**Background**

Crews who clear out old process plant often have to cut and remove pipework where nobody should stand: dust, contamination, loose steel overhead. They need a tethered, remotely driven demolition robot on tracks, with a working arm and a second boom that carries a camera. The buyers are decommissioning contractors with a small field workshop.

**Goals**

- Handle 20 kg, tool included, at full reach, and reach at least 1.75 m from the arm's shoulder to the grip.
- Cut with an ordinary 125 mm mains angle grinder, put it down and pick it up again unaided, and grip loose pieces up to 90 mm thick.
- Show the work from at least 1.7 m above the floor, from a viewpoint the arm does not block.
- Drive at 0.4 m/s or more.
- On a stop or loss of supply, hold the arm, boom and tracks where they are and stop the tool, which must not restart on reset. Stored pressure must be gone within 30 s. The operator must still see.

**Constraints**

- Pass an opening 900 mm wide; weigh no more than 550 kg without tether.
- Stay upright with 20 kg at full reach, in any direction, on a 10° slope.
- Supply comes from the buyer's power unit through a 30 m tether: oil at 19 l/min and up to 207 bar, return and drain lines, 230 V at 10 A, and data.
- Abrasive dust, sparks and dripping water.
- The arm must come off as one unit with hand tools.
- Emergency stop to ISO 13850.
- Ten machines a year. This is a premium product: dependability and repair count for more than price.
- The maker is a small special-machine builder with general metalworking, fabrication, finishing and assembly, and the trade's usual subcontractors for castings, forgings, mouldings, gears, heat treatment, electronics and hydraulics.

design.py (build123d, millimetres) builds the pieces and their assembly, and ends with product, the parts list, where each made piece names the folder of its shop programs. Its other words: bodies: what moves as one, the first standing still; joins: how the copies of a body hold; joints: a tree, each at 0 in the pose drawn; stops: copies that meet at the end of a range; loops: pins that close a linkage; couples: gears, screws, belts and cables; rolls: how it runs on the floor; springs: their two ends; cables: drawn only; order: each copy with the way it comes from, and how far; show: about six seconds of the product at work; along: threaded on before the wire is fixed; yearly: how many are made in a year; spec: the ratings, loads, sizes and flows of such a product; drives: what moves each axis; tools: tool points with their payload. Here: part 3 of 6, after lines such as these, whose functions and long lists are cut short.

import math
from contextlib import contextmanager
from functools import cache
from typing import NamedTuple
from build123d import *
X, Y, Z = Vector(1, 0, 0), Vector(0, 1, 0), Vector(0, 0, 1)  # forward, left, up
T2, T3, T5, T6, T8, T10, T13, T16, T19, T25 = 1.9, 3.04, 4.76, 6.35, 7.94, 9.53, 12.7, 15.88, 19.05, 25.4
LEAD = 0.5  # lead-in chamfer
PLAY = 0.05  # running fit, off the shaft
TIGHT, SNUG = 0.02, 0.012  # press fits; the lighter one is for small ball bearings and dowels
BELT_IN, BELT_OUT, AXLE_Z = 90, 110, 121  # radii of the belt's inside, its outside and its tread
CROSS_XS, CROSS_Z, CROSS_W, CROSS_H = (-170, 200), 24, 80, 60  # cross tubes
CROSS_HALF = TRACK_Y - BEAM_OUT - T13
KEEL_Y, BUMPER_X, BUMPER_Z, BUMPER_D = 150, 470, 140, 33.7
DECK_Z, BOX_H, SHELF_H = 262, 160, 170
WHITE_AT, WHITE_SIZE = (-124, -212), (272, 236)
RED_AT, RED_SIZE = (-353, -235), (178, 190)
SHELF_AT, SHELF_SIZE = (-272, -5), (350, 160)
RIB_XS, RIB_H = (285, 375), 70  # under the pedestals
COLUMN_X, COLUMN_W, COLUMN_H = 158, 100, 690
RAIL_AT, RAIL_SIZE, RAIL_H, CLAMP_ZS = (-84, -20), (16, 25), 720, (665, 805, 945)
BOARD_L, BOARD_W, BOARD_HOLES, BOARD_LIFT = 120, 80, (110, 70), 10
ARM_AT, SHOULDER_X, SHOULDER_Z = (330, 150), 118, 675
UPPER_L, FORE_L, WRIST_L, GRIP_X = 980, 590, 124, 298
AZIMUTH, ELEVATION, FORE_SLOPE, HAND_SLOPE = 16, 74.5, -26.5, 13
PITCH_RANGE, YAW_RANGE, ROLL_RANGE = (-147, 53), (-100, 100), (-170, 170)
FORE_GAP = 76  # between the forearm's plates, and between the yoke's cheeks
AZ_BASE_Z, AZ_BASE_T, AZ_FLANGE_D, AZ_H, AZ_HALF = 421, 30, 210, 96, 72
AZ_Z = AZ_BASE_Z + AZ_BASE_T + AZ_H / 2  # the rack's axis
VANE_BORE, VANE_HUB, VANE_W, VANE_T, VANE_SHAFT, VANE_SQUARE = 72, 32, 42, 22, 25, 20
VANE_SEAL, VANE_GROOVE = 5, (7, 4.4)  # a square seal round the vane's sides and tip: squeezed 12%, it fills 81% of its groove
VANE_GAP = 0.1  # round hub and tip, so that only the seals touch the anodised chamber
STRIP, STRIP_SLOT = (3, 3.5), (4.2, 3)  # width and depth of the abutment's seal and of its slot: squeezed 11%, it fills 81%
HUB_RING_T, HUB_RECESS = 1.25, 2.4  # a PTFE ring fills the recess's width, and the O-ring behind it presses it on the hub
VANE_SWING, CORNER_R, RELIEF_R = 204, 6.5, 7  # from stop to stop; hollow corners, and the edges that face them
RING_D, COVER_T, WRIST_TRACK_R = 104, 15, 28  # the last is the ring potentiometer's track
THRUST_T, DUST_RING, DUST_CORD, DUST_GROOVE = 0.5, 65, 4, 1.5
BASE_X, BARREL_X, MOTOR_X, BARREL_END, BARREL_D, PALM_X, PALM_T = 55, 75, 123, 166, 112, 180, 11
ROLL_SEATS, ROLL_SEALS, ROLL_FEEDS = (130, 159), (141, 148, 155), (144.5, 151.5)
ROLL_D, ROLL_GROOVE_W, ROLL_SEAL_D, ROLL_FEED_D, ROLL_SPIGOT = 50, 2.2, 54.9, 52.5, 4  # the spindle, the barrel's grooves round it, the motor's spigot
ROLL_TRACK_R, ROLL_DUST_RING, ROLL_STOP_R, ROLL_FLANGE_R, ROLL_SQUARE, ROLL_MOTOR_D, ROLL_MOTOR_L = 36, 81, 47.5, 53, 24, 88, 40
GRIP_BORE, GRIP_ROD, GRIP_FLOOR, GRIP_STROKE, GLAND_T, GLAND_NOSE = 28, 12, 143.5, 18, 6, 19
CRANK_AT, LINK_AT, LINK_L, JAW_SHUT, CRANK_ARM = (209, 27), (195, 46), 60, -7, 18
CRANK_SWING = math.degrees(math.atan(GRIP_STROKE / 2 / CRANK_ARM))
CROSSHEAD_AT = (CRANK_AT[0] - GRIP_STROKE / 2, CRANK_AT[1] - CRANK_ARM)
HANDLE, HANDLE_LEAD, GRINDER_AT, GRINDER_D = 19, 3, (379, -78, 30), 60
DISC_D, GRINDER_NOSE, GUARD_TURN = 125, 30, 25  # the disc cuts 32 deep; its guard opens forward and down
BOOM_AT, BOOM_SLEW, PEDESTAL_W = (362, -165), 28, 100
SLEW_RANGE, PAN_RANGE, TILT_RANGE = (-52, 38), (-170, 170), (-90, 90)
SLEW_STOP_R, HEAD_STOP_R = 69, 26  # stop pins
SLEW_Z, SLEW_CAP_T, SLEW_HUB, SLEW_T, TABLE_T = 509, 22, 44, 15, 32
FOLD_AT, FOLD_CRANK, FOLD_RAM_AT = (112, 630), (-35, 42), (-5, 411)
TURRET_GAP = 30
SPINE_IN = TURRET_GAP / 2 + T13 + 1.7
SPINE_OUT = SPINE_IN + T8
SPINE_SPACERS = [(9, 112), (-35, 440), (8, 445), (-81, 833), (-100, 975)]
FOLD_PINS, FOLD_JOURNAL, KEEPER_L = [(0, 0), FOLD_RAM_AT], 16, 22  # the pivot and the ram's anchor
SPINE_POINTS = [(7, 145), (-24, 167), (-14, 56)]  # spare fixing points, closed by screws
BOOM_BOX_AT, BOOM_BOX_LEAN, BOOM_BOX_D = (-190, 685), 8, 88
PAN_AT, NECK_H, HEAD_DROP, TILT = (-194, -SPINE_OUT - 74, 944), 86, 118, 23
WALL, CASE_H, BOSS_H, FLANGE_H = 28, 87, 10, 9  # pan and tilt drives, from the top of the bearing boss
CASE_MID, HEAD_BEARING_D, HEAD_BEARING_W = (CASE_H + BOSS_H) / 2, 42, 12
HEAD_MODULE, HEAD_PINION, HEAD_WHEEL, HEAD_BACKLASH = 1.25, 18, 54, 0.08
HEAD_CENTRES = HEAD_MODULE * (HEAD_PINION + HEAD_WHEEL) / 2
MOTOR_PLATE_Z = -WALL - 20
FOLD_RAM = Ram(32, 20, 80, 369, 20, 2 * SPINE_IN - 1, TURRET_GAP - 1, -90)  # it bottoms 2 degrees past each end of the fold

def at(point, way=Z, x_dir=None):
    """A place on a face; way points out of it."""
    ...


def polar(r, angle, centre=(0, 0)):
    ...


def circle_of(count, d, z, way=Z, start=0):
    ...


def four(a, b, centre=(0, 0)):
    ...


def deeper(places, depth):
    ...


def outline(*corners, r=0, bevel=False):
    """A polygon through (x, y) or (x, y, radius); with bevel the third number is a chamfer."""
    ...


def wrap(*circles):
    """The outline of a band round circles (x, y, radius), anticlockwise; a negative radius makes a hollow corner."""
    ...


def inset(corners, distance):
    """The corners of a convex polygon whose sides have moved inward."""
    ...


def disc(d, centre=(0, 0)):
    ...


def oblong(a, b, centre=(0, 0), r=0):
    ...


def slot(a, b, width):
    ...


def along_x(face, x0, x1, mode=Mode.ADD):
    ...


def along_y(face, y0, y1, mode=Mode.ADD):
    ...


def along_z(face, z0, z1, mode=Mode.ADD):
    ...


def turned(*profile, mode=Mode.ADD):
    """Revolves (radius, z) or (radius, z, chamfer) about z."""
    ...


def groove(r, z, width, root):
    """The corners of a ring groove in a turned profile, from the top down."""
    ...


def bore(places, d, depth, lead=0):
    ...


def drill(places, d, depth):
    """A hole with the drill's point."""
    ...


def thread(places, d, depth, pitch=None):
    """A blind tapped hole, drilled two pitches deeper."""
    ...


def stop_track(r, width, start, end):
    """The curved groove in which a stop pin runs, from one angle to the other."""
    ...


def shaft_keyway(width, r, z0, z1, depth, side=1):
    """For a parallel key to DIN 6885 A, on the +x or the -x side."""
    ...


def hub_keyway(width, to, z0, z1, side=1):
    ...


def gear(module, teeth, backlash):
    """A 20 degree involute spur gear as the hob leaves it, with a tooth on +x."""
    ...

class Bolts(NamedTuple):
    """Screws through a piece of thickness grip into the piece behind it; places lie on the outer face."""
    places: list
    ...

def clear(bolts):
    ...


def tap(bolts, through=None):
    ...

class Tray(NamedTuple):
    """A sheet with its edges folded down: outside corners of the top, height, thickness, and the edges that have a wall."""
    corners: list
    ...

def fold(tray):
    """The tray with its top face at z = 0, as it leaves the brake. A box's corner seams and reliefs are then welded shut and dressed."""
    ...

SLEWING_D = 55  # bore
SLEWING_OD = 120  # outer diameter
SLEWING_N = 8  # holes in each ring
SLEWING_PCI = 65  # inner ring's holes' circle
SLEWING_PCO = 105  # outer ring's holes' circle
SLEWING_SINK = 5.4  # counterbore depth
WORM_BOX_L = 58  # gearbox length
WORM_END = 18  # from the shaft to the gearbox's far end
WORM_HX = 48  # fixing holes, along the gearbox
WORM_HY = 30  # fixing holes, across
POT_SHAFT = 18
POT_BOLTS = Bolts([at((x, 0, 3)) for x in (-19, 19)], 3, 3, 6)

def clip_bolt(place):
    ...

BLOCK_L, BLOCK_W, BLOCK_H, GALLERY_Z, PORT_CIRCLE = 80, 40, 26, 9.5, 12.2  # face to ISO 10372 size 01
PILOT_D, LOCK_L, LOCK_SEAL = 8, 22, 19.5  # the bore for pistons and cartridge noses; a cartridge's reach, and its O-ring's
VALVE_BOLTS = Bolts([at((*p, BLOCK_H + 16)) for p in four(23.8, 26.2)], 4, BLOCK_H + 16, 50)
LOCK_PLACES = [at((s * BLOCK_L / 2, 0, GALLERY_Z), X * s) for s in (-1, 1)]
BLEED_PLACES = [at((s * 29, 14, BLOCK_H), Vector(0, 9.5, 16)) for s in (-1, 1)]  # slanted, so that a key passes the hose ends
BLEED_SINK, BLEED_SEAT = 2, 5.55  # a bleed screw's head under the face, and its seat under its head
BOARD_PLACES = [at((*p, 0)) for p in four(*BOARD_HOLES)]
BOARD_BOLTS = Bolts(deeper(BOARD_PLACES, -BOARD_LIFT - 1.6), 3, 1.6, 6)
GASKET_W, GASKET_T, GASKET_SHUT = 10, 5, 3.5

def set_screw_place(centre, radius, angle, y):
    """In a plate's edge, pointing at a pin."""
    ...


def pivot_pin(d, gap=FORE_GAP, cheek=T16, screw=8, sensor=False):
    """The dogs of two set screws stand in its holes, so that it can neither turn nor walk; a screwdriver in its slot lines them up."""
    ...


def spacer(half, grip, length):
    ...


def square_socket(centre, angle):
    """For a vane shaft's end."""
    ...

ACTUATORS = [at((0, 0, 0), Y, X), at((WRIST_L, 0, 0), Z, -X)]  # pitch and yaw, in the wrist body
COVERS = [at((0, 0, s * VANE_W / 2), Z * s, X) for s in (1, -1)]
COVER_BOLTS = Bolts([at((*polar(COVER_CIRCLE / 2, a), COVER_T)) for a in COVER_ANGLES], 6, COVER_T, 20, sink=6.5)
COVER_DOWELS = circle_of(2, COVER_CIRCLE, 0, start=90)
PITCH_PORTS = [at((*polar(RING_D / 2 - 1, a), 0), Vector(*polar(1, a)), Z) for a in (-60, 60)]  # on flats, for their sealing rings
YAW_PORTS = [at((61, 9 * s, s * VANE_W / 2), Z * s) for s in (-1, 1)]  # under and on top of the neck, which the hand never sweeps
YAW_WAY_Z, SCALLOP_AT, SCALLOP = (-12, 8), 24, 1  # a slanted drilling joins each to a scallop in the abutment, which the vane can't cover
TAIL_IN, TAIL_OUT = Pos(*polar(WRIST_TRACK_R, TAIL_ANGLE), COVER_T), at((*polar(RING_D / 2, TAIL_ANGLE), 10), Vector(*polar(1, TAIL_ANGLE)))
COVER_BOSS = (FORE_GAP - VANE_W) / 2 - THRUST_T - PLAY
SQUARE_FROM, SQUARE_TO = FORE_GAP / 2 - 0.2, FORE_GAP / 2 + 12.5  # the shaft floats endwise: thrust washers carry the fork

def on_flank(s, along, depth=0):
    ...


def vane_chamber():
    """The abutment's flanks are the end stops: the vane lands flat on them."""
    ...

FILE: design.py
def make_wrist_body():
    with BuildSketch() as ring:
        Circle(RING_D / 2)
        add(oblong(WRIST_L / 2, VANE_W, (WRIST_L / 4, 0)))
        fillet([v for v in ring.vertices() if 0 < v.X < RING_D / 2], CORNER_R)
    with BuildPart() as body:
        for place in ACTUATORS:
            extrude(Plane(place) * ring.face(), amount=VANE_W / 2, both=True)
        for place in ACTUATORS:
            extrude(Plane(place) * vane_chamber(), amount=VANE_W / 2, both=True, mode=Mode.SUBTRACT)
            tap(COVER_BOLTS.moved(*[place * cover for cover in COVERS]))
            bore([place * cover * dowel for cover in COVERS for dowel in COVER_DOWELS], 6, 10)
            extrude(Plane(place) * oblong(2 * STRIP_SLOT[1], STRIP_SLOT[0], (VANE_HUB / 2, 0)), amount=VANE_W / 2, both=True, mode=Mode.SUBTRACT)
        pitch, yaw = ACTUATORS
        for port in PITCH_PORTS:
            extrude(Plane(pitch * port) * oblong(VANE_W, 22), amount=2, mode=Mode.SUBTRACT)
            thread([pitch * port], 8, 8, 1)
            bore([pitch * port], 4, 22)
        for s, port in zip((-1, 1), YAW_PORTS):
            extrude(Plane(yaw * Pos(on_flank(s, SCALLOP_AT, SCALLOP - CORNER_R))) * disc(2 * CORNER_R), amount=VANE_W / 2, both=True, mode=Mode.SUBTRACT)
            bore([yaw * port], 8, 8)  # M8 x 1
            drill([yaw * port], 7, 17)
            mouth = on_flank(s, SCALLOP_AT, SCALLOP) + Z * s * YAW_WAY_Z[0]
            slant = mouth - Vector(port.position.X, port.position.Y, s * YAW_WAY_Z[1])
            bore(deeper([yaw * at(mouth, slant)], -3), 5, slant.length + 2)
    return body.part


def make_vane_shaft():
    """The vane points to -x."""
    hub, tip, w = VANE_HUB / 2 - VANE_GAP, VANE_BORE / 2 - VANE_GAP, (VANE_W - 2 * PLAY) / 2
    width, depth = VANE_GROOVE
    with BuildSketch() as rotor:
        Circle(hub)
        add(oblong(tip, VANE_T, (-tip / 2, 0)) & disc(2 * tip))
        for r, size in ((hub, CORNER_R), (tip, RELIEF_R)):
            fillet([v for v in rotor.vertices() if abs(math.hypot(v.X, v.Y) - r) < 0.01 and abs(v.Y) > 1], size)
    with BuildPart() as shaft:
        along_z(disc(VANE_SHAFT - TIGHT), -SQUARE_TO, SQUARE_TO)
        along_z(rotor.face(), -w, w)
        along_z(oblong(2 * depth, width, (-VANE_BORE / 2, 0)), -w, w, Mode.SUBTRACT)
        for s in (-1, 1):
            along_z(slot((1.5 - (VANE_HUB + width) / 2, 0), (-VANE_BORE, 0), width), *sorted((s * w, s * (VANE_W / 2 - depth))), Mode.SUBTRACT)
            along_z(disc(2 * VANE_SHAFT) - oblong(VANE_SQUARE - 0.04, VANE_SQUARE - 0.04), *sorted((s * SQUARE_FROM, s * SQUARE_TO)), Mode.SUBTRACT)
            chamfer(shaft.faces().sort_by(Axis.Z)[-1 if s > 0 else 0].edges(), LEAD)
    return shaft.part


def make_vane_seal():
    """In the abutment: it wipes the hub, and its ends press on both hub rings."""
    width, depth = STRIP
    with BuildPart() as seal:
        along_z(oblong(depth, width, (-depth / 2, 0)), -VANE_W / 2 - 0.2, VANE_W / 2 + 0.2)
    return seal.part


def make_vane_side_seal():
    """One U without a joint: it wipes both covers and the bore; its ends lie on the hub rings, and their corners press into the groove's round ends."""
    tip, side, end = VANE_GROOVE[1] - VANE_BORE / 2, VANE_W / 2 - VANE_GROOVE[1], 0.8 - VANE_HUB / 2
    half = [(tip, side), (end, side), (end, side + VANE_SEAL), (tip - VANE_SEAL, side + VANE_SEAL)]
    with BuildPart() as seal:
        along_y(outline(*half, *[(x, -z) for x, z in half[::-1]]), -VANE_SEAL / 2, VANE_SEAL / 2)
    return seal.part


def make_vane_cover():
    """From the inside out: the hub ring on its O-ring, a lined bush that bears up to 23 kN of the oil's side load, the shaft's O-ring and its back-up ring."""
    with BuildPart() as cover:
        turned((14, HUB_RECESS, 0.3), (VANE_HUB / 2, HUB_RECESS), (VANE_HUB / 2, 0), (RING_D / 2, 0, LEAD), (RING_D / 2, COVER_T, 1), (22, COVER_T), (22, COVER_BOSS), (12.55, COVER_BOSS),
               (12.55, COVER_T), (13.7, COVER_T), (13.7, 12.3), (14, 12))
        along_z(disc(78) - disc(73.8), 0, 1.15, Mode.SUBTRACT)  # for the face O-ring
        along_z(disc(DUST_RING + 2 * DUST_CORD + 1) - disc(DUST_RING - 1), COVER_T - DUST_GROOVE, COVER_T, Mode.SUBTRACT)
        clear(COVER_BOLTS)
        bore(deeper(COVER_DOWELS, -COVER_T), 6, COVER_T)
        bore([TAIL_IN], 3.5, 7.5)
        bore([TAIL_OUT], 2.5, RING_D / 2 - WRIST_TRACK_R)
    return cover.part


# ---------------------------------------------------------------- hand: origin on the yaw axis, x toward the jaws

ROLL_AXIS = at((0, 0, 0), X, Y)  # the turned pieces' z lies along the hand
FORK_OUT = FORE_GAP / 2 + T13
fork_bolts = lambda s: Bolts([at(((BASE_X + BARREL_X) / 2, y, s * FORK_OUT), Z * s) for y in (-38, 38)], 8, T13, 25, head="ISO7380")
fork_dowels = lambda s: [at(((BASE_X + BARREL_X) / 2, y, s * FORE_GAP / 2), Z * s) for y in (-26, 26)]
BARREL_BOLTS = Bolts([at((*p, BASE_X), -Z) for p in four(98, 24)], 6, BARREL_X - BASE_X, 25, sink=6.5)
ROLL_MOTOR_BOLTS = Bolts(circle_of(4, 77, MOTOR_X - ROLL_MOTOR_L, -Z, 45), 6, ROLL_MOTOR_L, 55)
PALM_BOLTS = Bolts([at((*p, PALM_X + PALM_T)) for p in four(44, 50)], 6, PALM_T, 20)
HAND_CAMERA_AT, CAMERA_FOOT, LENS_H = at((116, BARREL_D / 2 - 2, 0), Y, X), (70, 16), 20  # on the barrel's left, from where it sees jaws and tool
HAND_CAMERA_BOLTS = Bolts([at((x, 0, 3)) for x in (-30, 30)], 4, 3, 10)
GUIDE_X, GUIDE_L, GUIDE_W, GUIDE_H, GUIDE_WAY = -5, 32, 54, 28, (30, 20)  # a bridge that keeps the hand's lines over the yaw axis
GUIDE_BOLTS = Bolts([at((GUIDE_X, s * (GUIDE_W + GUIDE_WAY[0]) / 4, FORK_OUT + GUIDE_H)) for s in (-1, 1)], 4, GUIDE_H, 35, head="ISO7380")
YAW_WIPER = at((WRIST_TRACK_R, 0, FORE_GAP / 2 - 1.5))
ROLL_WIPER, ROLL_STOP = Pos(-ROLL_TRACK_R, 0, BARREL_END + 0.5), Pos(-ROLL_STOP_R, 0, PALM_X)
ROLL_TAIL_IN, ROLL_TAIL_OUT = Pos(ROLL_TRACK_R + 1, 0, BARREL_END), at((BARREL_D / 2, 0, BARREL_END - 12), X)  # the potentiometer's lead, potted in
BARREL_PORTS = [at((0, s * (BARREL_D / 2 - 1), z), Y * s) for s, z in zip((-1, 1, 1), (*ROLL_FEEDS, ROLL_SEATS[0] - 1.5))]  # on spot faces: the gripper's two, and the motor's drain
ROLL_PORTS = [at((0, s * (ROLL_MOTOR_D / 2 - 1), 108), Y * s) for s in (-1, 1)]  # on the motor; its hose ends pass the barrel
OIL_MOUTHS = [at((0, 42, PALM_X - GLAND_T - 1.5), Y), Pos(0, 19, PALM_X)]  # two drillings lead to the rod's side of the piston; their plugs are set in thread sealant
OIL_PLUGS = [Bolts([place], 4, 0, 4, head="ISO4026") for place in deeper(OIL_MOUTHS, 0.5)]
SPINDLE_BACK, FLANGE_BACK, SOCKET_DEPTH = ROLL_SEATS[0], BARREL_END + 2.6, 10
ROLL_RETAINER_BOLTS = Bolts(circle_of(6, 41, SPINDLE_BACK - 6, -Z), 3, 6, 8, sink=3.2)
ROD_GROOVE = (PALM_X - 3.6, PALM_X)
PISTON_BACK, ROD_END = GRIP_FLOOR + 2, CROSSHEAD_AT[0] - 6
CROSSHEAD_BOLT = Bolts([at((ROD_END + 13, 0, 0), X)], 6, 13, 25)
JAW_SHIFT = polar(LINK_L, JAW_SHUT)
JAW_PINS = [(x + JAW_SHIFT[0], z + JAW_SHIFT[1]) for x, z in (CRANK_AT, LINK_AT)]
JAW_BACK, LINK_OUT, CROSSHEAD_PIN = 24, 8.3 + T6, 6.03
CLIP_GROOVE = (LINK_OUT + 0.15, LINK_OUT + 0.9)  # for an E-clip DIN 6799 6
LEAD_DEPTH = HANDLE_LEAD / math.tan(math.radians(30))  # ramps of 30 degrees lead the handle into the jaws
HOLDER_BOLTS = Bolts([at((GRIP_X, GRINDER_AT[1] - 15, GRINDER_AT[2] + s * 40), -Y) for s in (-1, 1)], 6, 16, 25)


def make_yaw_fork_plate():
    with BuildPart() as plate:
        along_z(wrap((0, 0, RING_D / 2), (BARREL_X - 3, -52, 3), (BARREL_X - 3, 52, 3)), FORE_GAP / 2, FORK_OUT)
        along_z(square_socket((0, 0), 0), FORE_GAP / 2, FORK_OUT, Mode.SUBTRACT)
        clear(fork_bolts(1))
        bore(deeper(fork_dowels(1), -T13), 8, T13)
        tap(GUIDE_BOLTS)
        bore(deeper([YAW_WIPER], -T13 - 1.5), 6, T13)
    return plate.part


def make_hose_guide():
    (w, h), low = GUIDE_WAY, FORK_OUT
    half = [(w / 2, low + h, 6.5), (w / 2, low), (GUIDE_W / 2, low), (GUIDE_W / 2, low + GUIDE_H, 2)]
    with BuildPart() as guide:
        along_x(outline(*half, *[(-p[0], *p[1:]) for p in half[::-1]]), GUIDE_X - GUIDE_L / 2, GUIDE_X + GUIDE_L / 2)
        clear(GUIDE_BOLTS)
    return guide.part


def make_hand_base():
    with BuildPart() as base:
        along_z(oblong(BARREL_D + 2, FORE_GAP, r=3), BASE_X, BARREL_X)
        bore([Pos(0, 0, BARREL_X)], 64, BARREL_X - BASE_X)
        clear(BARREL_BOLTS)
        for s in (-1, 1):
            tap(fork_bolts(s).moved(ROLL_AXIS.inverse()))
            bore([ROLL_AXIS.inverse() * place for place in fork_dowels(s)], 8, 11)
    return base.part


def make_roll_barrel():
    """The gripper's oil crosses to the spindle in two ring grooves between three glide rings; their O-rings stand still."""
    r, seat, land = BARREL_D / 2, (65 - SNUG) / 2, ROLL_D / 2 + PLAY
    back, front, relief = ROLL_SEATS[0] + 7, ROLL_SEATS[1], 0.5  # the shoulders touch the bearings' outer rings only
    rings = sorted([(z, ROLL_SEAL_D) for z in ROLL_SEALS] + [(z, ROLL_FEED_D) for z in ROLL_FEEDS], reverse=True)
    camera = ROLL_AXIS.inverse() * HAND_CAMERA_AT
    rear, ahead = (HAND_CAMERA_BOLTS._replace(places=[camera * place]) for place in HAND_CAMERA_BOLTS.places)
    with BuildPart() as barrel:
        turned((45, BARREL_X, LEAD), (r, BARREL_X, 1), (r, BARREL_X + 20), (r - 1.5, BARREL_X + 20), (r - 1.5, BARREL_X + 23), (r, BARREL_X + 23), (r, BARREL_END, 3),
               (seat, BARREL_END, LEAD), (seat, front), (29, front), (29, front - relief), (land, front - relief, LEAD), *[p for z, d in rings for p in groove(land, z, ROLL_GROOVE_W, d)],
               (land, back + relief, LEAD), (29, back + relief), (29, back), (seat, back), (seat, MOTOR_X, LEAD), (45, MOTOR_X))
        extrude(Plane(camera) * oblong(*[size + 0.4 for size in CAMERA_FOOT], r=4), amount=3, mode=Mode.SUBTRACT)
        tap(rear, 10)
        tap(ahead)
        along_z(stop_track(ROLL_STOP_R, 6.5, *[180 + angle for angle in ROLL_RANGE]), BARREL_END - 6.5, BARREL_END, Mode.SUBTRACT)
        tap(BARREL_BOLTS)
        tap(ROLL_MOTOR_BOLTS)
        bore(deeper(BARREL_PORTS, -2), 15, 2)
        thread(BARREL_PORTS, 8, 9, 1)
        bore(BARREL_PORTS, 2, 30)
        bore(deeper(ROLL_PORTS, -14), 16, 14)
        bore([ROLL_TAIL_IN], 3.5, 14.5)
        bore([ROLL_TAIL_OUT], 2.5, r - ROLL_TAIL_IN.position.X)
    return barrel.part


def make_roll_motor():
    """Gear set and valve cover only: the spindle's bearings carry its shaft. An O-ring on its spigot shuts its leak oil in, and the barrel's drain takes that away."""
    r, back, spigot, nose = ROLL_MOTOR_D / 2, MOTOR_X - ROLL_MOTOR_L, 65 / 2 - PLAY, MOTOR_X + ROLL_SPIGOT
    with BuildPart() as motor:
        turned((0, MOTOR_X), (28.5, MOTOR_X), (28.5, nose), (spigot, nose, 0.3), *groove(spigot, MOTOR_X + ROLL_SPIGOT / 2, 2, 62.6), (spigot, MOTOR_X),
               (r, MOTOR_X, LEAD), (r, back, LEAD), (31, back), (31, BASE_X + 1, 2), (0, BASE_X + 1))
        clear(ROLL_MOTOR_BOLTS)
        bore(deeper(ROLL_PORTS, -2), 14, 2)
        bore(ROLL_PORTS, 8, 9)
        bore([Pos(0, 0, MOTOR_X)], 30.1, 30)
    return motor.part


def make_roll_motor_shaft():
    end = SPINDLE_BACK + SOCKET_DEPTH - 0.3
    with BuildPart() as shaft:
        turned((0, MOTOR_X - 29.9), (15, MOTOR_X - 29.9), (15, end, LEAD), (0, end))
        along_z(disc(32) - oblong(ROLL_SQUARE - 0.04, ROLL_SQUARE - 0.04), SPINDLE_BACK - 1, end, Mode.SUBTRACT)
    return shaft.part


def make_roll_retainer():
    """Clamps the back-to-back bearings. It seats on the spindle's end, which is faced to suit for 0.02 of preload."""
    low = ROLL_RETAINER_BOLTS.places[0].position.Z
    with BuildPart() as retainer:
        turned((15.5, low), (27.5, low, LEAD), (27.5, SPINDLE_BACK), (15.5, SPINDLE_BACK))
        clear(ROLL_RETAINER_BOLTS)
    return retainer.part


def make_roll_spindle():
    """Also the gripper's cylinder. The glide rings run on its smooth, hardened and ground stem, and the rear bearing slides on that to take its preload."""
    r, seat, spigot = (ROLL_D - SNUG) / 2, (ROLL_D + TIGHT) / 2, ROLL_DUST_RING / 2
    with BuildPart() as spindle:
        turned((0, SPINDLE_BACK), (r - 0.7, SPINDLE_BACK), (r, SPINDLE_BACK + 2), (r, ROLL_SEATS[1] - 1), (seat, ROLL_SEATS[1] - 1),
               (seat, BARREL_END), (27, BARREL_END), (27, BARREL_END + 1), (spigot, BARREL_END + 1), (spigot, FLANGE_BACK),
               (ROLL_FLANGE_R, FLANGE_BACK, LEAD), (ROLL_FLANGE_R, PALM_X, 1), (16, PALM_X), (16, PALM_X - 1.5), (GRIP_BORE / 2, PALM_X - 1.5, 0.3), (GRIP_BORE / 2, GRIP_FLOOR), (0, GRIP_FLOOR))
        along_z(oblong(ROLL_SQUARE, ROLL_SQUARE, r=3.3), SPINDLE_BACK, SPINDLE_BACK + SOCKET_DEPTH, Mode.SUBTRACT)  # 145 MPa on its flanks at 150 N m
        tap(ROLL_RETAINER_BOLTS)
        tap(PALM_BOLTS, PALM_X - BARREL_END - 1)
        bore([Pos(-ROLL_TRACK_R, 0, PALM_X), ROLL_STOP], 6, PALM_X - BARREL_END - 1)
        for s, z, depth in zip((-1, 1), ROLL_FEEDS, (12, 6)):
            bore([at((0, s * r, z), Y * s)], 2.5, depth, LEAD)  # countersunk, to spare the glide rings on the way in
        bore(deeper(OIL_MOUTHS[:1], -12), 4.5, 12)
        for mouth, depth in zip(OIL_MOUTHS, (30, PALM_X - ROLL_FEEDS[1] + 2)):
            bore([mouth], 4, 5.6)
            bore([mouth], 3.3, depth)
    return spindle.part


def make_grip_piston():
    r, rod, z = (GRIP_BORE - PLAY) / 2, (GRIP_ROD - PLAY) / 2, PISTON_BACK
    with BuildPart() as piston:
        turned((0, z), (r, z, LEAD), (r, z + 3.7), (12.4, z + 3.7), (12.4, z + 6.3), (r, z + 6.3), (r, z + 10, LEAD), (rod, z + 10), (rod, ROD_END, LEAD), (0, ROD_END))
        tap(CROSSHEAD_BOLT.moved(ROLL_AXIS.inverse()))
    return piston.part


def make_grip_gland():
    """The rod's O-ring and its back-up ring lie in a closed groove; the nose pilots the palm."""
    low, r, rod, (start, end) = PALM_X - GLAND_T, (GRIP_BORE - PLAY) / 2, GRIP_ROD / 2, ROD_GROOVE
    nose = (GLAND_NOSE - PLAY) / 2
    with BuildPart() as gland:
        turned((rod, low), (r, low, LEAD), (r, low + 1.3), (12.8, low + 1.3), (12.8, low + 3.3), (r, low + 3.3), (r, PALM_X - 1.5), (15.9, PALM_X - 1.5), (15.9, PALM_X),
               (nose, PALM_X), (nose, PALM_X + 3, LEAD), (rod, PALM_X + 3), (rod, end), (7.6, end), (7.6, start), (rod, start))
    return gland.part


def make_palm():
    front = PALM_X + PALM_T
    with BuildPart() as palm:
        along_y(oblong(PALM_T, 72, (PALM_X + PALM_T / 2, 0)), -29, 29)
        along_y(oblong(5, 34, (front + 2.5, 0)) - oblong(20, 34, (front + 10, 0), 5), -8, 8)
        for s in (-1, 1):
            lug = wrap((front - 7, 21, 4), (*CRANK_AT, 10), (*LINK_AT, 10), (PALM_X + 4, 36, 4))
            along_y(lug if s > 0 else lug.mirror(Plane.XZ), -8, 8)
            bore([at((x, 8, s * z), Y) for x, z in (CRANK_AT, LINK_AT)], 12, 16)
        bore([at((PALM_X, 0, 0), -X)], 12.5, PALM_T)
        bore([at((PALM_X, 0, 0), -X)], GLAND_NOSE, 3.2)
        clear(PALM_BOLTS.moved(ROLL_AXIS))
    return palm.part


def make_crosshead():
    with BuildPart() as head:
        along_y(oblong(13, 30, (ROD_END + 6.5, 0), 2), -T16 / 2, T16 / 2)
        bore([at((CROSSHEAD_AT[0], T16 / 2, s * CROSSHEAD_AT[1]), Y) for s in (-1, 1)], 6, T16)
        clear(CROSSHEAD_BOLT)
    return head.part


def make_crosshead_pin():
    with BuildPart() as pin:
        turned((0, -15), (CROSSHEAD_PIN / 2, -15, LEAD), (CROSSHEAD_PIN / 2, 15, LEAD), (0, 15))
    return pin.part


def make_jaw_pin():
    r, (low, high) = 3.99, CLIP_GROOVE
    with BuildPart() as pin:
        turned((0, -LINK_OUT - 2), (5.5, -LINK_OUT - 2, LEAD), (5.5, -LINK_OUT), (r, -LINK_OUT), (r, low), (3, low), (3, high), (r, high), (r, high + 1.5, LEAD), (0, high + 1.5))
    return pin.part

def jaw_link(fork):
    """Its pivot is the origin; the crank has a fork for the crosshead's pin."""
    angle = -90 - CRANK_SWING - JAW_SHUT
    with BuildPart() as link:
        along_y(slot((0, 0), (LINK_L, 0), 16), -T6 / 2, T6 / 2)
        if fork:
            along_y(Rot(0, 0, angle) * (outline((0, -8), (24, -8, 3), (24, 8, 3), (0, 8)) - slot((17.5, 0), (30, 0), CROSSHEAD_PIN + 0.09)), -T6 / 2, T6 / 2)
            fillet(link.edges().filter_by(Axis.Y).sort_by_distance((8, 0, -8))[0], 3)
        bore([at((x, T6 / 2, 0), Y) for x in (0, LINK_L)], 8, T6)
    return link.part


def make_jaw_crank():
    return jaw_link(True)


def make_jaw_link():
    return jaw_link(False)


def make_jaw():
    (x1, z1), (x2, z2) = JAW_PINS
    half = [(HANDLE / 2 + 0.1 + HANDLE_LEAD, 0.3), (HANDLE / 2 + 0.1, 0.3 + LEAD_DEPTH), (HANDLE / 2 + 0.1, HANDLE / 2)]
    with BuildPart() as jaw:
        along_y(outline((x1 - 11, z1 - 8, 8), (x1 + 6, 0.3, 3), (328, 0.3, 1), (328, 10, 3), (GRIP_X + 12, JAW_BACK, 5), (GRIP_X - 12, JAW_BACK, 6), (x2 + 2, z2 + 15, 10), (x2 - 15, z2 + 4, 10)), -T16 / 2, T16 / 2)
        along_y(outline(*[(GRIP_X + x, z) for x, z in half], *[(GRIP_X - x, z) for x, z in half[::-1]]), -T16 / 2, T16 / 2, Mode.SUBTRACT)  # slot for the tool's handle
        for s in (-1, 1):
            along_y(disc(5, (GRIP_X + s * (HANDLE / 2 - 2.3), HANDLE / 2)), -T16 / 2, T16 / 2, Mode.SUBTRACT)  # corner relief
        bore([at((x, T16 / 2, z), Y) for x, z in JAW_PINS], 12, T16)
    return jaw.part


def clamp_half(way):
    _, y, z = GRINDER_AT
    return outline((y + way, z - 48), (y + way * 15, z - 48), (y + way * 15, z - 33.5, 3.5), (y + way * 38, z - 20), (y + way * 38, z + 20), (y + way * 15, z + 33.5, 3.5), (y + way * 15, z + 48), (y + way, z + 48))


def make_tool_holder():
    """The 19 mm T-handle, whose two cross bars take the jaws between them, and a saddle for the grinder."""
    _, y, z = GRINDER_AT
    near, top = T16 / 2 + 0.15, JAW_BACK + 2
    bar = [(near + 10, top, 2), (near + HANDLE_LEAD, top), (near, top - LEAD_DEPTH)]
    with BuildSketch() as profile:
        add(clamp_half(1))
        add(outline((y + 1, z - 48), (y + 26, z - 48), (y + 40, -HANDLE / 2, 3.5), (near + 10, -HANDLE / 2), (near + 10, HANDLE / 2), (y + 38, HANDLE / 2, 3.5), (y + 38, z), (y + 1, z)))
        for s in (-1, 1):
            add(outline(*[(s * p[0], s * p[1], *p[2:]) for p in bar], *[(s * p[0], -s * p[1], *p[2:]) for p in bar[::-1]]))
        fillet([v for v in profile.vertices() if abs(v.X + near + 10) < 0.01 and abs(v.Y) < HANDLE], 3.5)
        with Locations(*four(2 * near, HANDLE + 6.6)):
            Circle(3.3, mode=Mode.SUBTRACT)  # corner relief
        add(disc(GRINDER_D, (y, z)), mode=Mode.SUBTRACT)
    with BuildPart() as holder:
        along_x(profile.face(), GRIP_X - T19 / 2, GRIP_X + T19 / 2)
        tap(HOLDER_BOLTS._replace(places=HOLDER_BOLTS.places[:1]))
        tap(HOLDER_BOLTS._replace(places=HOLDER_BOLTS.places[1:]), 14)
    return holder.part


def make_tool_clamp():
    with BuildPart() as cap:
        along_x(clamp_half(-1) - disc(GRINDER_D, GRINDER_AT[1:]), GRIP_X - T19 / 2, GRIP_X + T19 / 2)
        clear(HOLDER_BOLTS)
    return cap.part


def make_grinder():
    """Its spindle points along +y from the origin; the motor lies toward -x."""
    r = GRINDER_D / 2
    with BuildPart() as grinder:
        revolve(outline((-200, 0), (-200, 8), (-180, 10), (-178, 24, 6), (-150, r, 20), (-44, r), (-44, 0)), axis=Axis.X)
        along_y(outline((-44, -r - 1, 6), (GRINDER_NOSE, -26, 10), (GRINDER_NOSE, 26, 10), (-44, r + 1, 6)), -26, 24)  # gear head
        along_y(disc(14, (-12, 0)), -30, -26)  # spindle lock
        bore([at((-8, 0, s * 32), Z * s) for s in (-1, 1)], 8, 14)  # for a side handle
        for x in range(-146, -117, 7):
            along_y(oblong(3, 26, (x, 0)), -r, 5 - r, Mode.SUBTRACT)  # air inlets
        along_y(disc(44), 24, 40)
        along_y(disc(14), 40, 60)  # M14 spindle
        along_y(disc(40), 43, 48)
    return grinder.part


def make_grinder_guard():
    with BuildPart() as guard:
        turned((22, 34), (66, 34), (69, 38), (69, 58), (67.5, 58), (67.5, 39), (65.5, 35.5), (24, 35.5), (24, 40), (22, 40))
        along_z(Rot(0, 0, GUARD_TURN) * oblong(80, 160, (40, 0)) - disc(52), 30, 60, Mode.SUBTRACT)  # the cutting half is open
    return guard.part


def make_hand_camera():
    with BuildPart() as camera:
        along_z(oblong(*CAMERA_FOOT, r=4), 0, 3)
        along_z(oblong(42, 38, r=4), 3, 32)
        along_x(disc(20, (0, LENS_H)), 21, 25)
        clear(HAND_CAMERA_BOLTS)
    return camera.part


# ---------------------------------------------------------------- boom turret: origin on the slewing axis, under its bearing

TABLE_TOP = SLEW_T + TABLE_T
SPIGOT_H = 4  # cap and turntable each centre their ring of the bearing
SLEW_STOP = at((SLEW_STOP_R, 0, SLEW_T + 2), -Z)
EDGE_SCREWS = Bolts([at((x, -62, TABLE_TOP - 15), -Y) for x in (-30, 30)], 6, 0, 12, head="ISO7380")  # they close spare fixing points
OUTER_RING_BOLTS = Bolts(circle_of(SLEWING_N, SLEWING_PCO, SLEW_T), 5, SLEW_T, 20, sink=SLEWING_SINK)
INNER_RING_BOLTS = Bolts(circle_of(SLEWING_N, SLEWING_PCI, TABLE_TOP), 5, TABLE_T, 35, sink=8)
DRUM_BOLTS = Bolts([at((*p, TABLE_TOP + 10)) for p in four(94, 94)], 8, 10, 25)
TURRET_Y = (TURRET_GAP + T13) / 2
turret_bolts = lambda ys: Bolts([at((x, y, SLEW_T + 2), -Z) for x in (82, 126) for y in ys], 8, TABLE_T - 2, 35, sink=9)
FOLD_Z = FOLD_AT[1] - SLEW_Z
TABLE_CLIP = at((30, 62, TABLE_TOP - 15), Y, -Z)  # for the fold ram's lines


def make_pedestal_cap():
    with BuildPart() as cap:
        turned((12, -SLEW_HUB, LEAD), (30, -SLEW_HUB, 1), (30, -SLEW_CAP_T), (72, -SLEW_CAP_T, 1), (72, SPIGOT_H, 2), (SLEWING_OD / 2, SPIGOT_H, LEAD), (SLEWING_OD / 2, 0),
               (46, 0), (46, -1.5), (12, -1.5, LEAD))
        along_z(stop_track(SLEW_STOP_R, 10.5, *SLEW_RANGE), -6, SPIGOT_H, Mode.SUBTRACT)
        hub_keyway(8, 15.3, -SLEW_HUB, 0)
        tap(OUTER_RING_BOLTS)
    return cap.part


def make_turntable():
    with BuildPart() as table:
        along_z(outline((-62, -62, 20), (60, -62, 60), (158, -46, 40), (158, 46, 40), (60, 62, 60), (-62, 62, 20)), SLEW_T + 2, TABLE_TOP)
        along_z(disc(78), SLEW_T, SLEW_T + 2)  # bears on the inner ring only
        along_z(disc(SLEWING_D - TIGHT), SLEW_T - SPIGOT_H, SLEW_T)
        bore([Pos(0, 0, TABLE_TOP)], 50, TABLE_T + SPIGOT_H, LEAD)
        bore([SLEW_STOP], 10, 19)
        tap(EDGE_SCREWS)
        tap(clip_bolt(TABLE_CLIP))
        clear(INNER_RING_BOLTS)
        tap(DRUM_BOLTS)
        clear(turret_bolts((-TURRET_Y, TURRET_Y)))
    return table.part


def make_slew_gearbox():
    with BuildPart() as gearbox:
        along_z(oblong(112, 112, r=9), TABLE_TOP, TABLE_TOP + 10)
        turned((0, TABLE_TOP - 5), (24.98, TABLE_TOP - 5, LEAD), (24.98, TABLE_TOP), (56, TABLE_TOP), (56, TABLE_TOP + 112), (0, TABLE_TOP + 112))
        clear(DRUM_BOLTS)
        bore([at((0, 0, TABLE_TOP - 5), -Z)], 24.1, 50)
    return gearbox.part


def make_slew_motor():
    z = TABLE_TOP + 112
    with BuildPart() as motor:
        turned((0, z), (56, z), (56, z + 72, 2), (53, z + 72), (53, z + 104, 8), (16, z + 104), (16, z + 124, 2), (0, z + 124))  # motor, brake, encoder
    return motor.part


def make_slew_shaft():
    with BuildPart() as shaft:
        turned((0, 1 - SLEW_HUB), (11.99, 1 - SLEW_HUB, 1), (11.99, -1.5), (18, -1.5), (18, TABLE_TOP - 5.1), (11.99, TABLE_TOP - 5.1), (11.99, TABLE_TOP + 44.9), (0, TABLE_TOP + 44.9))
        along_x(slot((0, 6 - SLEW_HUB), (0, -6), 7.98), 8, 15)  # its key
    return shaft.part


FOLD_CRANK_AT, FOLD_LUG_R, FOLD_SET_ANGLE = (FOLD_AT[0] + FOLD_CRANK[0], FOLD_Z + FOLD_CRANK[1]), 19, 70


def make_fold_crank_pin():
    return pivot_pin(FOLD_RAM.pin, TURRET_GAP, T13, 6)


def make_turret_cheek():
    with BuildPart() as cheek:
        along_y(wrap((62, TABLE_TOP + 2, 2), (140, TABLE_TOP + 2, 2), (FOLD_AT[0], FOLD_Z, 27), (*FOLD_CRANK_AT, FOLD_LUG_R)), -T13 / 2, T13 / 2)
        bore([at((FOLD_AT[0], T13 / 2, FOLD_Z), Y)], 23, T13)
        bore([at((FOLD_CRANK_AT[0], T13 / 2, FOLD_CRANK_AT[1]), Y)], FOLD_RAM.pin, T13)
        bore([set_screw_place(FOLD_CRANK_AT, FOLD_LUG_R, FOLD_SET_ANGLE, 0)], 6, 14)
        tap(turret_bolts((0,)))
    return cheek.part


# ---------------------------------------------------------------- spine and its box: origin on the fold axis

BOOM_BOX = Pos(BOOM_BOX_AT[0], -SPINE_OUT, BOOM_BOX_AT[1]) * Rot(0, -BOOM_BOX_LEAN, 0) * Rot(90, 0, 0)  # z points away from the spine
BOOM_BOX_CORNERS = [(-72, -150), (72, -150), (85, 150), (-85, 150)]
BOOM_TRAY = Tray(BOOM_BOX_CORNERS, BOOM_BOX_D - GASKET_SHUT, T2)
BACK_BOLTS = Bolts([at((*p, T6)) for p in ((58, 128), (58, -20), (52, -100))], 6, T6, 14)
BOOM_POSTS = [(0, 95), (22, -20)]
BOOM_BOARD = Pos(-30, 12, T6) * Rot(0, 0, 90)
BOOM_GLANDS = [at((-30, -45, 0)), at((22, -105, 0))]
PAN_BOLTS = Bolts([at((PAN_AT[0] + x, -SPINE_IN, PAN_AT[2] - (WALL + BOSS_H) / 2), Y) for x in (-24, 14, 52)], 6, T8, 20)
spine_bolts = lambda s: Bolts([at((x, s * SPINE_OUT, z), Y * s) for x, z in SPINE_SPACERS], 8, T8, 20, head="ISO7380")
pin_bolts = lambda s: Bolts([at((x, s * (SPINE_OUT + T3), z), Y * s) for x, z in FOLD_PINS], 8, T3 + 0.3, 20, head="ISO7380")
keeper_bolts = lambda s: pin_bolts(s).moved(Pos(-KEEPER_L, 0))._replace(grip=T3, length=10)
point_bolts = lambda s, points=SPINE_POINTS: Bolts([at((x, s * SPINE_OUT, z), Y * s) for x, z in points], 8, 0, 8, head="ISO7380")
SPINE_CLIP = at((SPINE_POINTS[0][0], SPINE_OUT, SPINE_POINTS[0][1]), Y, X) * Rot(0, 0, -60)  # for the fold ram's lines
DISC_BOLTS = Bolts([at((*polar(40, a), T3)) for a in (70, 250)], 3, T3, 6, head="ISO7380")


def make_spine_plate():
    with BuildPart() as plate:
        along_y(outline((-34, -36, 30), (38, -36, 30), (24, 170, 200), (27, 425, 200), (1, 620, 200), (-71, 970, 60), (-100, 1016, 12), (-122, 1008, 10), (-134, 940, 10), (-232, 940, 10),
                        (-190, 560, 20), (-87, 545, 20), (-56, 442, 60), (-86, 290, 60), (-61, 177, 200)), -T8 / 2, T8 / 2)
        face = lambda places: [at((p.position.X, T8 / 2, p.position.Z), Y) for p in places]
        bore(face(spine_bolts(1).places), 9, T8)
        bore(face(PAN_BOLTS.places), 6.6, T8)
        bore(face(BACK_BOLTS.moved(BOOM_BOX).places), 6, T8)
        bore(face(pin_bolts(1).places), FOLD_JOURNAL, T8)
        bore(face(keeper_bolts(1).places + point_bolts(1).places), 8, T8)
        along_y(oblong(44, 150, (-165, 720), 20), -T8 / 2, T8 / 2, Mode.SUBTRACT)
    return plate.part


def make_spine_spacer():
    return spacer(SPINE_IN, T8, 20)


def make_fold_pin():
    """Its journals carry the load in reamed holes of both spine plates, which its shoulders hold apart."""
    r, journal, end = (FOLD_RAM.pin - PLAY) / 2, (FOLD_JOURNAL - TIGHT) / 2, SPINE_OUT - 0.3
    half = [(0, end), (journal, end, LEAD), (journal, SPINE_IN), (r, SPINE_IN, LEAD)]
    with BuildPart() as pin:
        turned(*half, *[(p[0], -p[1], *p[2:]) for p in half[::-1]])
        thread([at((0, 0, s * end), Z * s) for s in (-1, 1)], 8, pin_bolts(1).depth)
    return pin.part


def make_pin_keeper():
    with BuildPart() as keeper:
        along_z(wrap((0, 0, 13), (-KEEPER_L, 0, 9)) - disc(9) - disc(9, (-KEEPER_L, 0)), 0, T3)
    return keeper.part


def make_boom_box_back():
    with BuildPart() as back:
        along_z(outline(*inset(BOOM_BOX_CORNERS, -4), r=3), 0, T6)
        clear(BACK_BOLTS)
        bore([BOOM_BOARD * place for place in BOARD_PLACES], 3, T6)
    return back.part


def make_boom_box_post():
    with BuildPart() as post:
        along_z(disc(14), 0, BOOM_BOX_D - T2)
        thread([Pos(0, 0, BOOM_BOX_D - T2)], 6, 13)
    return post.part


def make_boom_box():
    """A hood, whose rim presses on the gasket of its back plate."""
    with BuildPart() as cover:
        fold(BOOM_TRAY)
        bore([at((*p, 0)) for p in BOOM_POSTS], 6.6, T2)
        bore(BOOM_GLANDS, 20.4, T2)
    return cover.part


def make_round_cover():
    with BuildPart() as cover:
        along_z(disc(102) - disc(6.6), 0, T3)
        clear(DISC_BOLTS)
    return cover.part


# ---------------------------------------------------------------- pan and tilt drives: the output points to +z from the case's face

DRIVE_POSTS = [at((*p, -WALL), -Z) for p in ((42, -18), (-48, -10), (26, 48))]
PLATE_BOLTS = Bolts(deeper(DRIVE_POSTS, -20 - T3), 4, T3, 10, head="ISO7380")
WORM_AT = Pos(0, HEAD_CENTRES, MOTOR_PLATE_Z - T3)
WORM_BOLTS = Bolts([at((*p, T3)) for p in four(WORM_HX, WORM_HY, (WORM_END - WORM_BOX_L / 2, 0))], 4, T3, 8, head="ISO7380")
DRIVE_POT = at((0, 0, MOTOR_PLATE_Z - T3), -Z, X)
WHEEL_Z, WHEEL_FACE, PINION_Z, PINION_HUB = -WALL - 12, 10, MOTOR_PLATE_Z + 0.5, 7
OUTPUT_HOLES = circle_of(4, 40, 1, -Z, 45)
NECK_BOLTS = Bolts(OUTPUT_HOLES, 5, FLANGE_H - 1 + NECK_H, 100, sink=5)
CRADLE_BOLTS = Bolts(OUTPUT_HOLES, 5, FLANGE_H - 1, 12, sink=5)
PAN_CASE = [(-118, -47, 6), (72, -47, 6), (72, 74, 6), (-118, 74, 6)]
HEAD_CASE = [(-HEAD_DROP, -70, 4), (21, -70, 20), (82, -34, 14), (46, 76, 10), (-HEAD_DROP, 74, 4)]
lid_bolts = lambda points: Bolts([at((*p, -CASE_H - T3), -Z) for p in points], 3, T3, 10, head="ISO7380")
PAN_LID_BOLTS = lid_bolts(four(180, 111, (-23, 13.5)))
HEAD_LID_BOLTS = lid_bolts([(-111, -63), (18, -65), (41, 70), (-111, 68)])
HEAD_AT = at((0, CASE_MID, FLANGE_H + NECK_H + HEAD_DROP), Y, Z)  # the tilt drive, on the pan axis
PAN_WAY = at((72, -25, -72), X)
PAN_SCREWS = Bolts([at((x, PAN_CASE[0][1], -(WALL + BOSS_H) / 2), -Y) for x in (-76, 6)], 6, 0, 12, head="ISO7380")  # they close spare fixing points
NECK_PLUG = at((-38, 0, FLANGE_H + 34), -X)
CAMERA_BOLTS = Bolts([at((u, w, FLANGE_H + T13)) for u, w in ((163, 8), (163, 44), (183, 8), (183, 44))], 4, T13, 20)
LAMP_BOLTS = Bolts([at((106, w, FLANGE_H), -Z) for w in (28, 48)], 5, T13, 20)


def drive_case(corners, room, lid, span):
    along_z(outline(*corners), -CASE_H, -BOSS_H)
    along_z(disc(64), -BOSS_H, 0)
    along_z(outline(*room, r=10), -CASE_H, -WALL, Mode.SUBTRACT)
    along_z(stop_track(HEAD_STOP_R, 3.3, *span), -3.5, 0, Mode.SUBTRACT)
    bore([Pos()], HEAD_BEARING_D - 4, WALL)
    bore([Pos(), at((0, 0, -WALL), -Z)], HEAD_BEARING_D - SNUG, HEAD_BEARING_W, LEAD)  # bearings 6004: they bear 80 N m of tilt
    thread(DRIVE_POSTS, 4, 10)
    tap(lid)


def make_pan_case():
    with BuildPart() as case:
        drive_case(PAN_CASE, four(170, 107, (-23, 14.5)), PAN_LID_BOLTS, PAN_RANGE)
        tap(PAN_BOLTS.moved(Pos(*PAN_AT).inverse()))
        bore([PAN_WAY], 9, 11)
        tap(PAN_SCREWS)
    return case.part


def make_head_case():
    with BuildPart() as case:
        drive_case(HEAD_CASE, [(-104, -60), (16, -60), (70, -28), (38, 67), (-104, 67)], HEAD_LID_BOLTS, TILT_RANGE)
        tap(NECK_BOLTS.moved(HEAD_AT.inverse()))
        bore([at((-HEAD_DROP, 0, -CASE_MID), -X)], 14, HEAD_DROP - 100)  # cable way
    return case.part


def make_pan_lid():
    with BuildPart() as lid:
        along_z(outline(*PAN_CASE), -CASE_H - T3, -CASE_H)
        clear(PAN_LID_BOLTS)
    return lid.part


HEAD_DISC = at((0, 0, -CASE_H - T3), -Z, X)


def make_head_lid():
    with BuildPart() as lid:
        along_z(outline(*HEAD_CASE) - disc(60), -CASE_H - T3, -CASE_H)
        clear(HEAD_LID_BOLTS)
        tap(DISC_BOLTS.moved(HEAD_DISC), T3)
    return lid.part


def make_output_shaft():
    end, free, tight = WHEEL_Z - 4, 10 - TIGHT, 10 + SNUG / 2
    with BuildPart() as shaft:
        turned((0, end), (free, end, LEAD), (free, WHEEL_Z - 1.3), (9.5, WHEEL_Z - 1.3), (9.5, WHEEL_Z), (free, WHEEL_Z), (free, -WALL), (tight, -WALL), (tight, 0),
               (13, 0), (13, 1), (30, 1, LEAD), (30, FLANGE_H, LEAD), (0, FLANGE_H))
        shaft_keyway(5, 10, WHEEL_Z + 1, WHEEL_Z + 11, 3)
        bore([at((0, 0, end), -Z)], 6, 13)
        bore([Pos(HEAD_STOP_R, 0, FLANGE_H)], 3, FLANGE_H - 1)
        clear(CRADLE_BOLTS)
    return shaft.part


def make_head_wheel():
    with BuildPart() as wheel:
        along_z(gear(HEAD_MODULE, HEAD_WHEEL, HEAD_BACKLASH), WHEEL_Z, WHEEL_Z + WHEEL_FACE)
        along_z(disc(26), WHEEL_Z + WHEEL_FACE, -WALL)
        bore([Pos(0, 0, -WALL)], 20, -WALL - WHEEL_Z)
        hub_keyway(5, 12.3, WHEEL_Z, -WALL)
    return wheel.part


PINION_SCREW = at((9, 0, PINION_Z + PINION_HUB / 2), X)


def make_head_pinion():
    top = WHEEL_Z + WHEEL_FACE
    with BuildPart() as pinion:
        along_z(disc(18), PINION_Z, PINION_Z + PINION_HUB)
        along_z(gear(HEAD_MODULE, HEAD_PINION, HEAD_BACKLASH), PINION_Z + PINION_HUB, top)
        bore([Pos(0, 0, top)], 8, top - PINION_Z)
        bore([PINION_SCREW], 4, 7)
    return pinion.part


def make_motor_plate():
    with BuildPart() as plate:
        along_z(outline((-55, -17), (-20, -26), (50, -26), (50, 0), (30, 65), (-42, 65), (-55, 10), r=5) - disc(8) - disc(14, (0, HEAD_CENTRES)), MOTOR_PLATE_Z - T3, MOTOR_PLATE_Z)
        clear(PLATE_BOLTS)
        clear(WORM_BOLTS.moved(WORM_AT))
        tap(POT_BOLTS.moved(DRIVE_POT), T3)
    return plate.part


def make_neck():
    low, top = FLANGE_H, FLANGE_H + NECK_H
    with BuildPart() as neck:
        along_y(outline((-30, low), (52, low), (44, top), (-38, top), (-38, low + 16)), -30, 30)
        bore([Pos(0, 0, top)], 48, NECK_H)
        bore([NECK_PLUG], 20, 22)
    return neck.part


def make_camera_cradle():
    """x points up from the tilt axis, y along the camera's view."""
    with BuildPart() as cradle:
        along_z(wrap((0, 0, 32), (90, -20, -38), (160, 8, 10), (183, 8, 10), (183, 44, 10), (104, 46, 12)), FLANGE_H, FLANGE_H + T13)
        tap(CRADLE_BOLTS, T13)
        clear(CAMERA_BOLTS)
        clear(LAMP_BOLTS)
    return cradle.part


def make_zoom_camera():
    with BuildPart() as camera:
        along_y(oblong(52, 56, (173, FLANGE_H - 28), 5), -18, 70)
        along_y(disc(40, (173, FLANGE_H - 28)), 70, 90)
        along_y(disc(33, (173, FLANGE_H - 28)), 86, 90, Mode.SUBTRACT)
        along_y(disc(20, (168, FLANGE_H - 28)), -52, -18)  # its plug
        bore(deeper(CAMERA_BOLTS.places, T13), 4, 10)
    return camera.part


def make_spot_lamp():
    z = FLANGE_H + T13 + 19
    with BuildPart() as lamp:
        along_y(disc(30, (106, z)), -140, 100)
        along_y(disc(36, (106, z)), 92, 120)
        along_y(disc(31, (106, z)), 115, 120, Mode.SUBTRACT)
        along_y(disc(18, (106, z)), -162, -140)
        along_z(oblong(20, 40, (106, 38), 3), FLANGE_H + T13, z)  # its foot
        bore(deeper(LAMP_BOLTS.places, T13), 5, 10)
    return lamp.part


# ---------------------------------------------------------------- where each copy goes, in the order of assembly

PLACES, BODIES, JOINS, ORDER = {}, {"frame": []}, [], [[]]
JOINTS, LOOPS, COUPLES, STOPS, SPRINGS, DRIVES, WHEELS, SCREWS = [], [], [], [], [], [], [], {}
HERE = Location()


def rounded(vector):
    return [round(v, 6) for v in vector]


def join(kind, ones, others):
    JOINS.extend([one, other, kind] for one in ones for other in others)


class Link(NamedTuple):
    """A body, and the frame in which its pieces are drawn."""
    body: str
    frame: Location

    def within(self, place):
        return Link(self.body, self.frame * place)

    def point(self, *point):
        return rounded((self.frame * Pos(*point)).position)

    def way(self, way):
        return rounded((self.frame * Pos(way)).position - self.frame.position)

    def copies(self, piece, places):
        names = []
        for place in places:
            PLACES.setdefault(piece, []).append(self.frame * place)
            names.append(f"{piece}-{len(PLACES[piece])}")
        BODIES.setdefault(self.body, []).extend(names)
        return names

    def put(self, piece, *places, way=Z, travel=150, mates=(), **words):
        """One step: the copies come from way, or are the first of their group if way is None."""
        names = self.copies(piece, places or [HERE])
        ORDER[-1].append({"put": names + list(mates), **({"from": self.way(way), "travel": travel} if way else {}), **words})
        return names

    def screw(self, bolts, deep=0):
        """deep: how far under the face its head lies."""
        kind = {"ISO4762": "Screw", "ISO7380": "Button screw", "ISO4026": "Set screw", "ISO4028": "Dog set screw"}[bolts.head]
        piece = f"{kind} M{bolts.d}x{bolts.length}"
        SCREWS[piece] = (bolts.head, bolts.d, bolts.length)
        return self.put(piece, *deeper(bolts.places, bolts.sink), way=Plane(bolts.places[0]).z_dir, travel=bolts.length + bolts.sink + deep + 1)

    @contextmanager
    def group(self, name, way=Z, travel=150):
        """What is built aside first, and then put in as one."""
        ORDER.append([])
        yield
        steps = ORDER.pop()
        name = f"{name} ({steps[0].get('group') or steps[0]['put'][0]})"
        ORDER[-1] += [{"group": name, "steps": steps}, {"put": ["@" + name], **({"from": self.way(way), "travel": travel} if way else {})}]

    def joint(self, name, moves, point=(0, 0, 0), axis=Z, kind="hinge", **words):
        JOINTS.append({"name": name, "type": kind, "on": self.body, "moves": moves.body, "at": self.point(*point), "axis": self.way(axis), **words})


def drive(joint, by, rated, peak, speed, **words):
    DRIVES.append({"joint": joint, "by": by, "rated": rated, "peak": peak, "speed": speed, **words})


def fit_bearing(name, outer, seat, inner, place, way, travel=40):
    """Presses a bearing into its seat; returns the inner ring, for its shaft."""
    ring = Link(inner.body, outer.frame).copies(f"{name} inner ring", [place])
    join("press", outer.put(f"{name} outer ring", place, way=way, travel=travel, mates=ring), seat)
    return ring


def fit_potentiometer(case, shaft_body, socket=(), piece="Potentiometer"):
    shaft = Link(shaft_body, case.frame).copies(f"{piece} shaft", [HERE])
    case.put(piece, travel=POT_SHAFT + 2, mates=shaft)
    case.screw(POT_BOLTS)
    join("glue", shaft, socket)  # a slip fit with retaining compound, which spares its bearings


def fit_valve(link):
    with link.group("valve station", travel=10):
        link.put("Lock valve block", way=None)
        for place in BLEED_PLACES:
            link.within(place).put("Bleed screw", Pos(0, 0, -BLEED_SINK), travel=10)
        for end in (link.within(place) for place in LOCK_PLACES):
            end.put("Pilot piston", Pos(0, 0, -BLOCK_L / 2), travel=50)
            with end.group("lock valve", travel=30):
                end.put("Lock valve", way=None)
                end.put("Lock valve seal", Pos(0, 0, -LOCK_SEAL), way=-Z, travel=10)
        link.put("Servo valve", travel=10)
    link.screw(VALVE_BOLTS)


def fit_board(link):
    link.put("Board standoff", *BOARD_PLACES, travel=10)
    link.put("Driver board", Pos(0, 0, BOARD_LIFT), travel=30)
    link.screw(BOARD_BOLTS)


def fit_glands(link, piece, places, nut="Gland nut"):
    for place in places:
        link.within(place).put(piece, travel=12)
        link.within(place).put(nut, Pos(0, 0, -T2 - 5), way=-Z, travel=8)


def fit_grommet(link, hole, wall):
    join("press", link.put(f"Grommet {hole}", travel=20), [wall])


def fit_clip(link, place):
    link.within(place).put("P-clip", travel=20)
    link.screw(clip_bolt(place))


def fit_ram(name, ram, base, base_at, crank, crank_at, way, travel):
    """Pins a ram between a point of each link; returns its barrel and rod."""
    a, b = Vector(base.point(base_at[0], 0, base_at[1])), Vector(crank.point(crank_at[0], 0, crank_at[1]))
    out, along = (b - a).length - ram.closed, (b - a).normalized()
    frame = at(a, along.cross(Vector(base.way(Y))), along)
    barrel, rod = Link(f"{name} barrel", frame), Link(f"{name} rod", frame * Pos(out, 0, 0))
    piece = f"{name.capitalize()} ram"
    with barrel.group("ram", way, travel):
        moving = rod.copies(f"{piece} rod", [HERE])
        fixed = barrel.put(f"{piece} barrel", way=None, mates=moving)
        for link, eye, x, width in ((barrel, fixed, 0, ram.base_w), (rod, moving, ram.closed, ram.eye_w)):
            seats = [(s, width / 2 - ram.pin) for s in (-1, 1)] if width > 2 * ram.pin else [(1, -ram.pin / 2)]  # a bush at each end, or one in the middle
            for s, start in seats:
                join("press", link.put(f"Ram bush {ram.pin}", at((x, s * start, 0), Y * s), way=Y * s, travel=30), eye)
    base.joint(f"{name} ram swing", barrel, (base_at[0], 0, base_at[1]), Y, range=[-15, 15])  # its two pins set the true swing, which is less
    barrel.joint(f"{name} ram stroke", rod, (ram.closed, 0, 0), X, "slide", range=[round(-out, 2), round(ram.stroke - out, 2)])
    LOOPS.append({"between": [rod.body, crank.body], "at": rounded(b), "axis": base.way(Y)})
    return fixed + moving


FRAME = Link("frame", HERE)
DECK = FRAME.within(Pos(0, 0, DECK_Z))
COLUMN, RAIL = DECK.within(Pos(COLUMN_X, 0)), DECK.within(Pos(*RAIL_AT))
SHELF, WHITE_BOX, RED_BOX = DECK.within(Pos(*SHELF_AT, SHELF_H)), DECK.within(Pos(*WHITE_AT, BOX_H)), DECK.within(Pos(*RED_AT, BOX_H))
AZ_CASE = FRAME.within(Pos(*ARM_AT, AZ_Z))
PINION = Link("yoke", AZ_CASE.frame * Rot(0, 0, AZIMUTH))
YOKE = PINION.within(Pos(0, 0, SHOULDER_Z - AZ_Z))
UPPER = Link("upper arm", YOKE.frame * Pos(SHOULDER_X, 0, 0) * Rot(0, -ELEVATION, 0))
FORE = Link("forearm", UPPER.frame * Pos(UPPER_L, 0, 0) * Rot(0, ELEVATION - FORE_SLOPE, 0))
WRIST = Link("wrist", FORE.frame * Pos(FORE_L, 0, 0) * Rot(0, FORE_SLOPE - HAND_SLOPE, 0))
HAND = Link("hand", WRIST.frame * Pos(WRIST_L, 0, 0))
GRIPPER, TOOL = Link("gripper", HAND.frame), Link("lower jaw", HAND.frame)
SLEW_BASE = FRAME.within(Pos(*BOOM_AT, SLEW_Z))
TURRET = Link("turret", SLEW_BASE.frame * Rot(0, 0, BOOM_SLEW))
SPINE = Link("spine", TURRET.frame * Pos(FOLD_AT[0], 0, FOLD_Z))
PAN_DRIVE = SPINE.within(Pos(*PAN_AT))
NECK = Link("head", PAN_DRIVE.frame)
HEAD = NECK.within(HEAD_AT)
CRADLE = Link("camera", HEAD.frame * Rot(0, 0, TILT))


def weld_chassis():
    FRAME.put("Keel plate", Pos(0, -KEEL_Y, 0), way=None)
    tubes = FRAME.put("Cross tube", *[Pos(x, 0, AXLE_Z + CROSS_Z) for x in CROSS_XS], way=Y, travel=420)
    bumper = FRAME.put("Bumper", Pos(BUMPER_X, 0, BUMPER_Z), way=Y, travel=420)
    ribs = DECK.put("Deck rib", *[Pos(x, 0) for x in RIB_XS], way=Y)
    keels = ["Keel plate-1"] + FRAME.put("Keel plate", Pos(0, KEEL_Y, 0), way=Y)
    join("weld", tubes + bumper + ribs, keels)
    for s in (-1, 1):
        flanges = FRAME.put("Cross flange", *[Pos(x, s * (CROSS_HALF + T13 / 2), AXLE_Z) for x in CROSS_XS], way=Y * s)
        JOINS.extend([*pair, "weld"] for pair in zip(flanges, tubes))
    deck = DECK.put("Deck")
    join("weld", deck, keels + ribs)
    column = COLUMN.put("Column")
    join("weld", COLUMN.put("Column cap"), column)
    band = COLUMN.put("Accumulator band", way=-Y)
    join("weld", band, column)
    join("weld", DECK.put("Stay", way=-Y), band + deck)
    boom_pedestal, arm_pedestal = DECK.put("Boom pedestal", Pos(*BOOM_AT)), DECK.put("Arm pedestal", Pos(*ARM_AT))
    join("weld", DECK.put("Gusset", Pos(0, BOOM_AT[1] - (PEDESTAL_W + T6) / 2, 0), way=X, travel=300), deck + boom_pedestal)
    join("weld", SLEW_BASE.put("Pedestal cap"), boom_pedestal)
    join("weld", FRAME.put("Arm flange", Pos(*ARM_AT, AZ_BASE_Z)), arm_pedestal)
    join("weld", deck, column + boom_pedestal + arm_pedestal + RAIL.put("Hose rail") + SHELF.put("Valve shelf"))


def fit_track_wheel(piece, axle_piece, width, wheel, carrier):
    hub = wheel.put(piece, way=None)
    rings = fit_bearing("Wheel bearing", wheel, hub, carrier, Pos(0, 0, width / 2 - 14), Z)
    pin = carrier.put(axle_piece, way=-Z, travel=80)
    join("press", rings + fit_bearing("Wheel bearing", wheel, hub, carrier, Pos(0, 0, -width / 2), -Z), pin)
    return hub
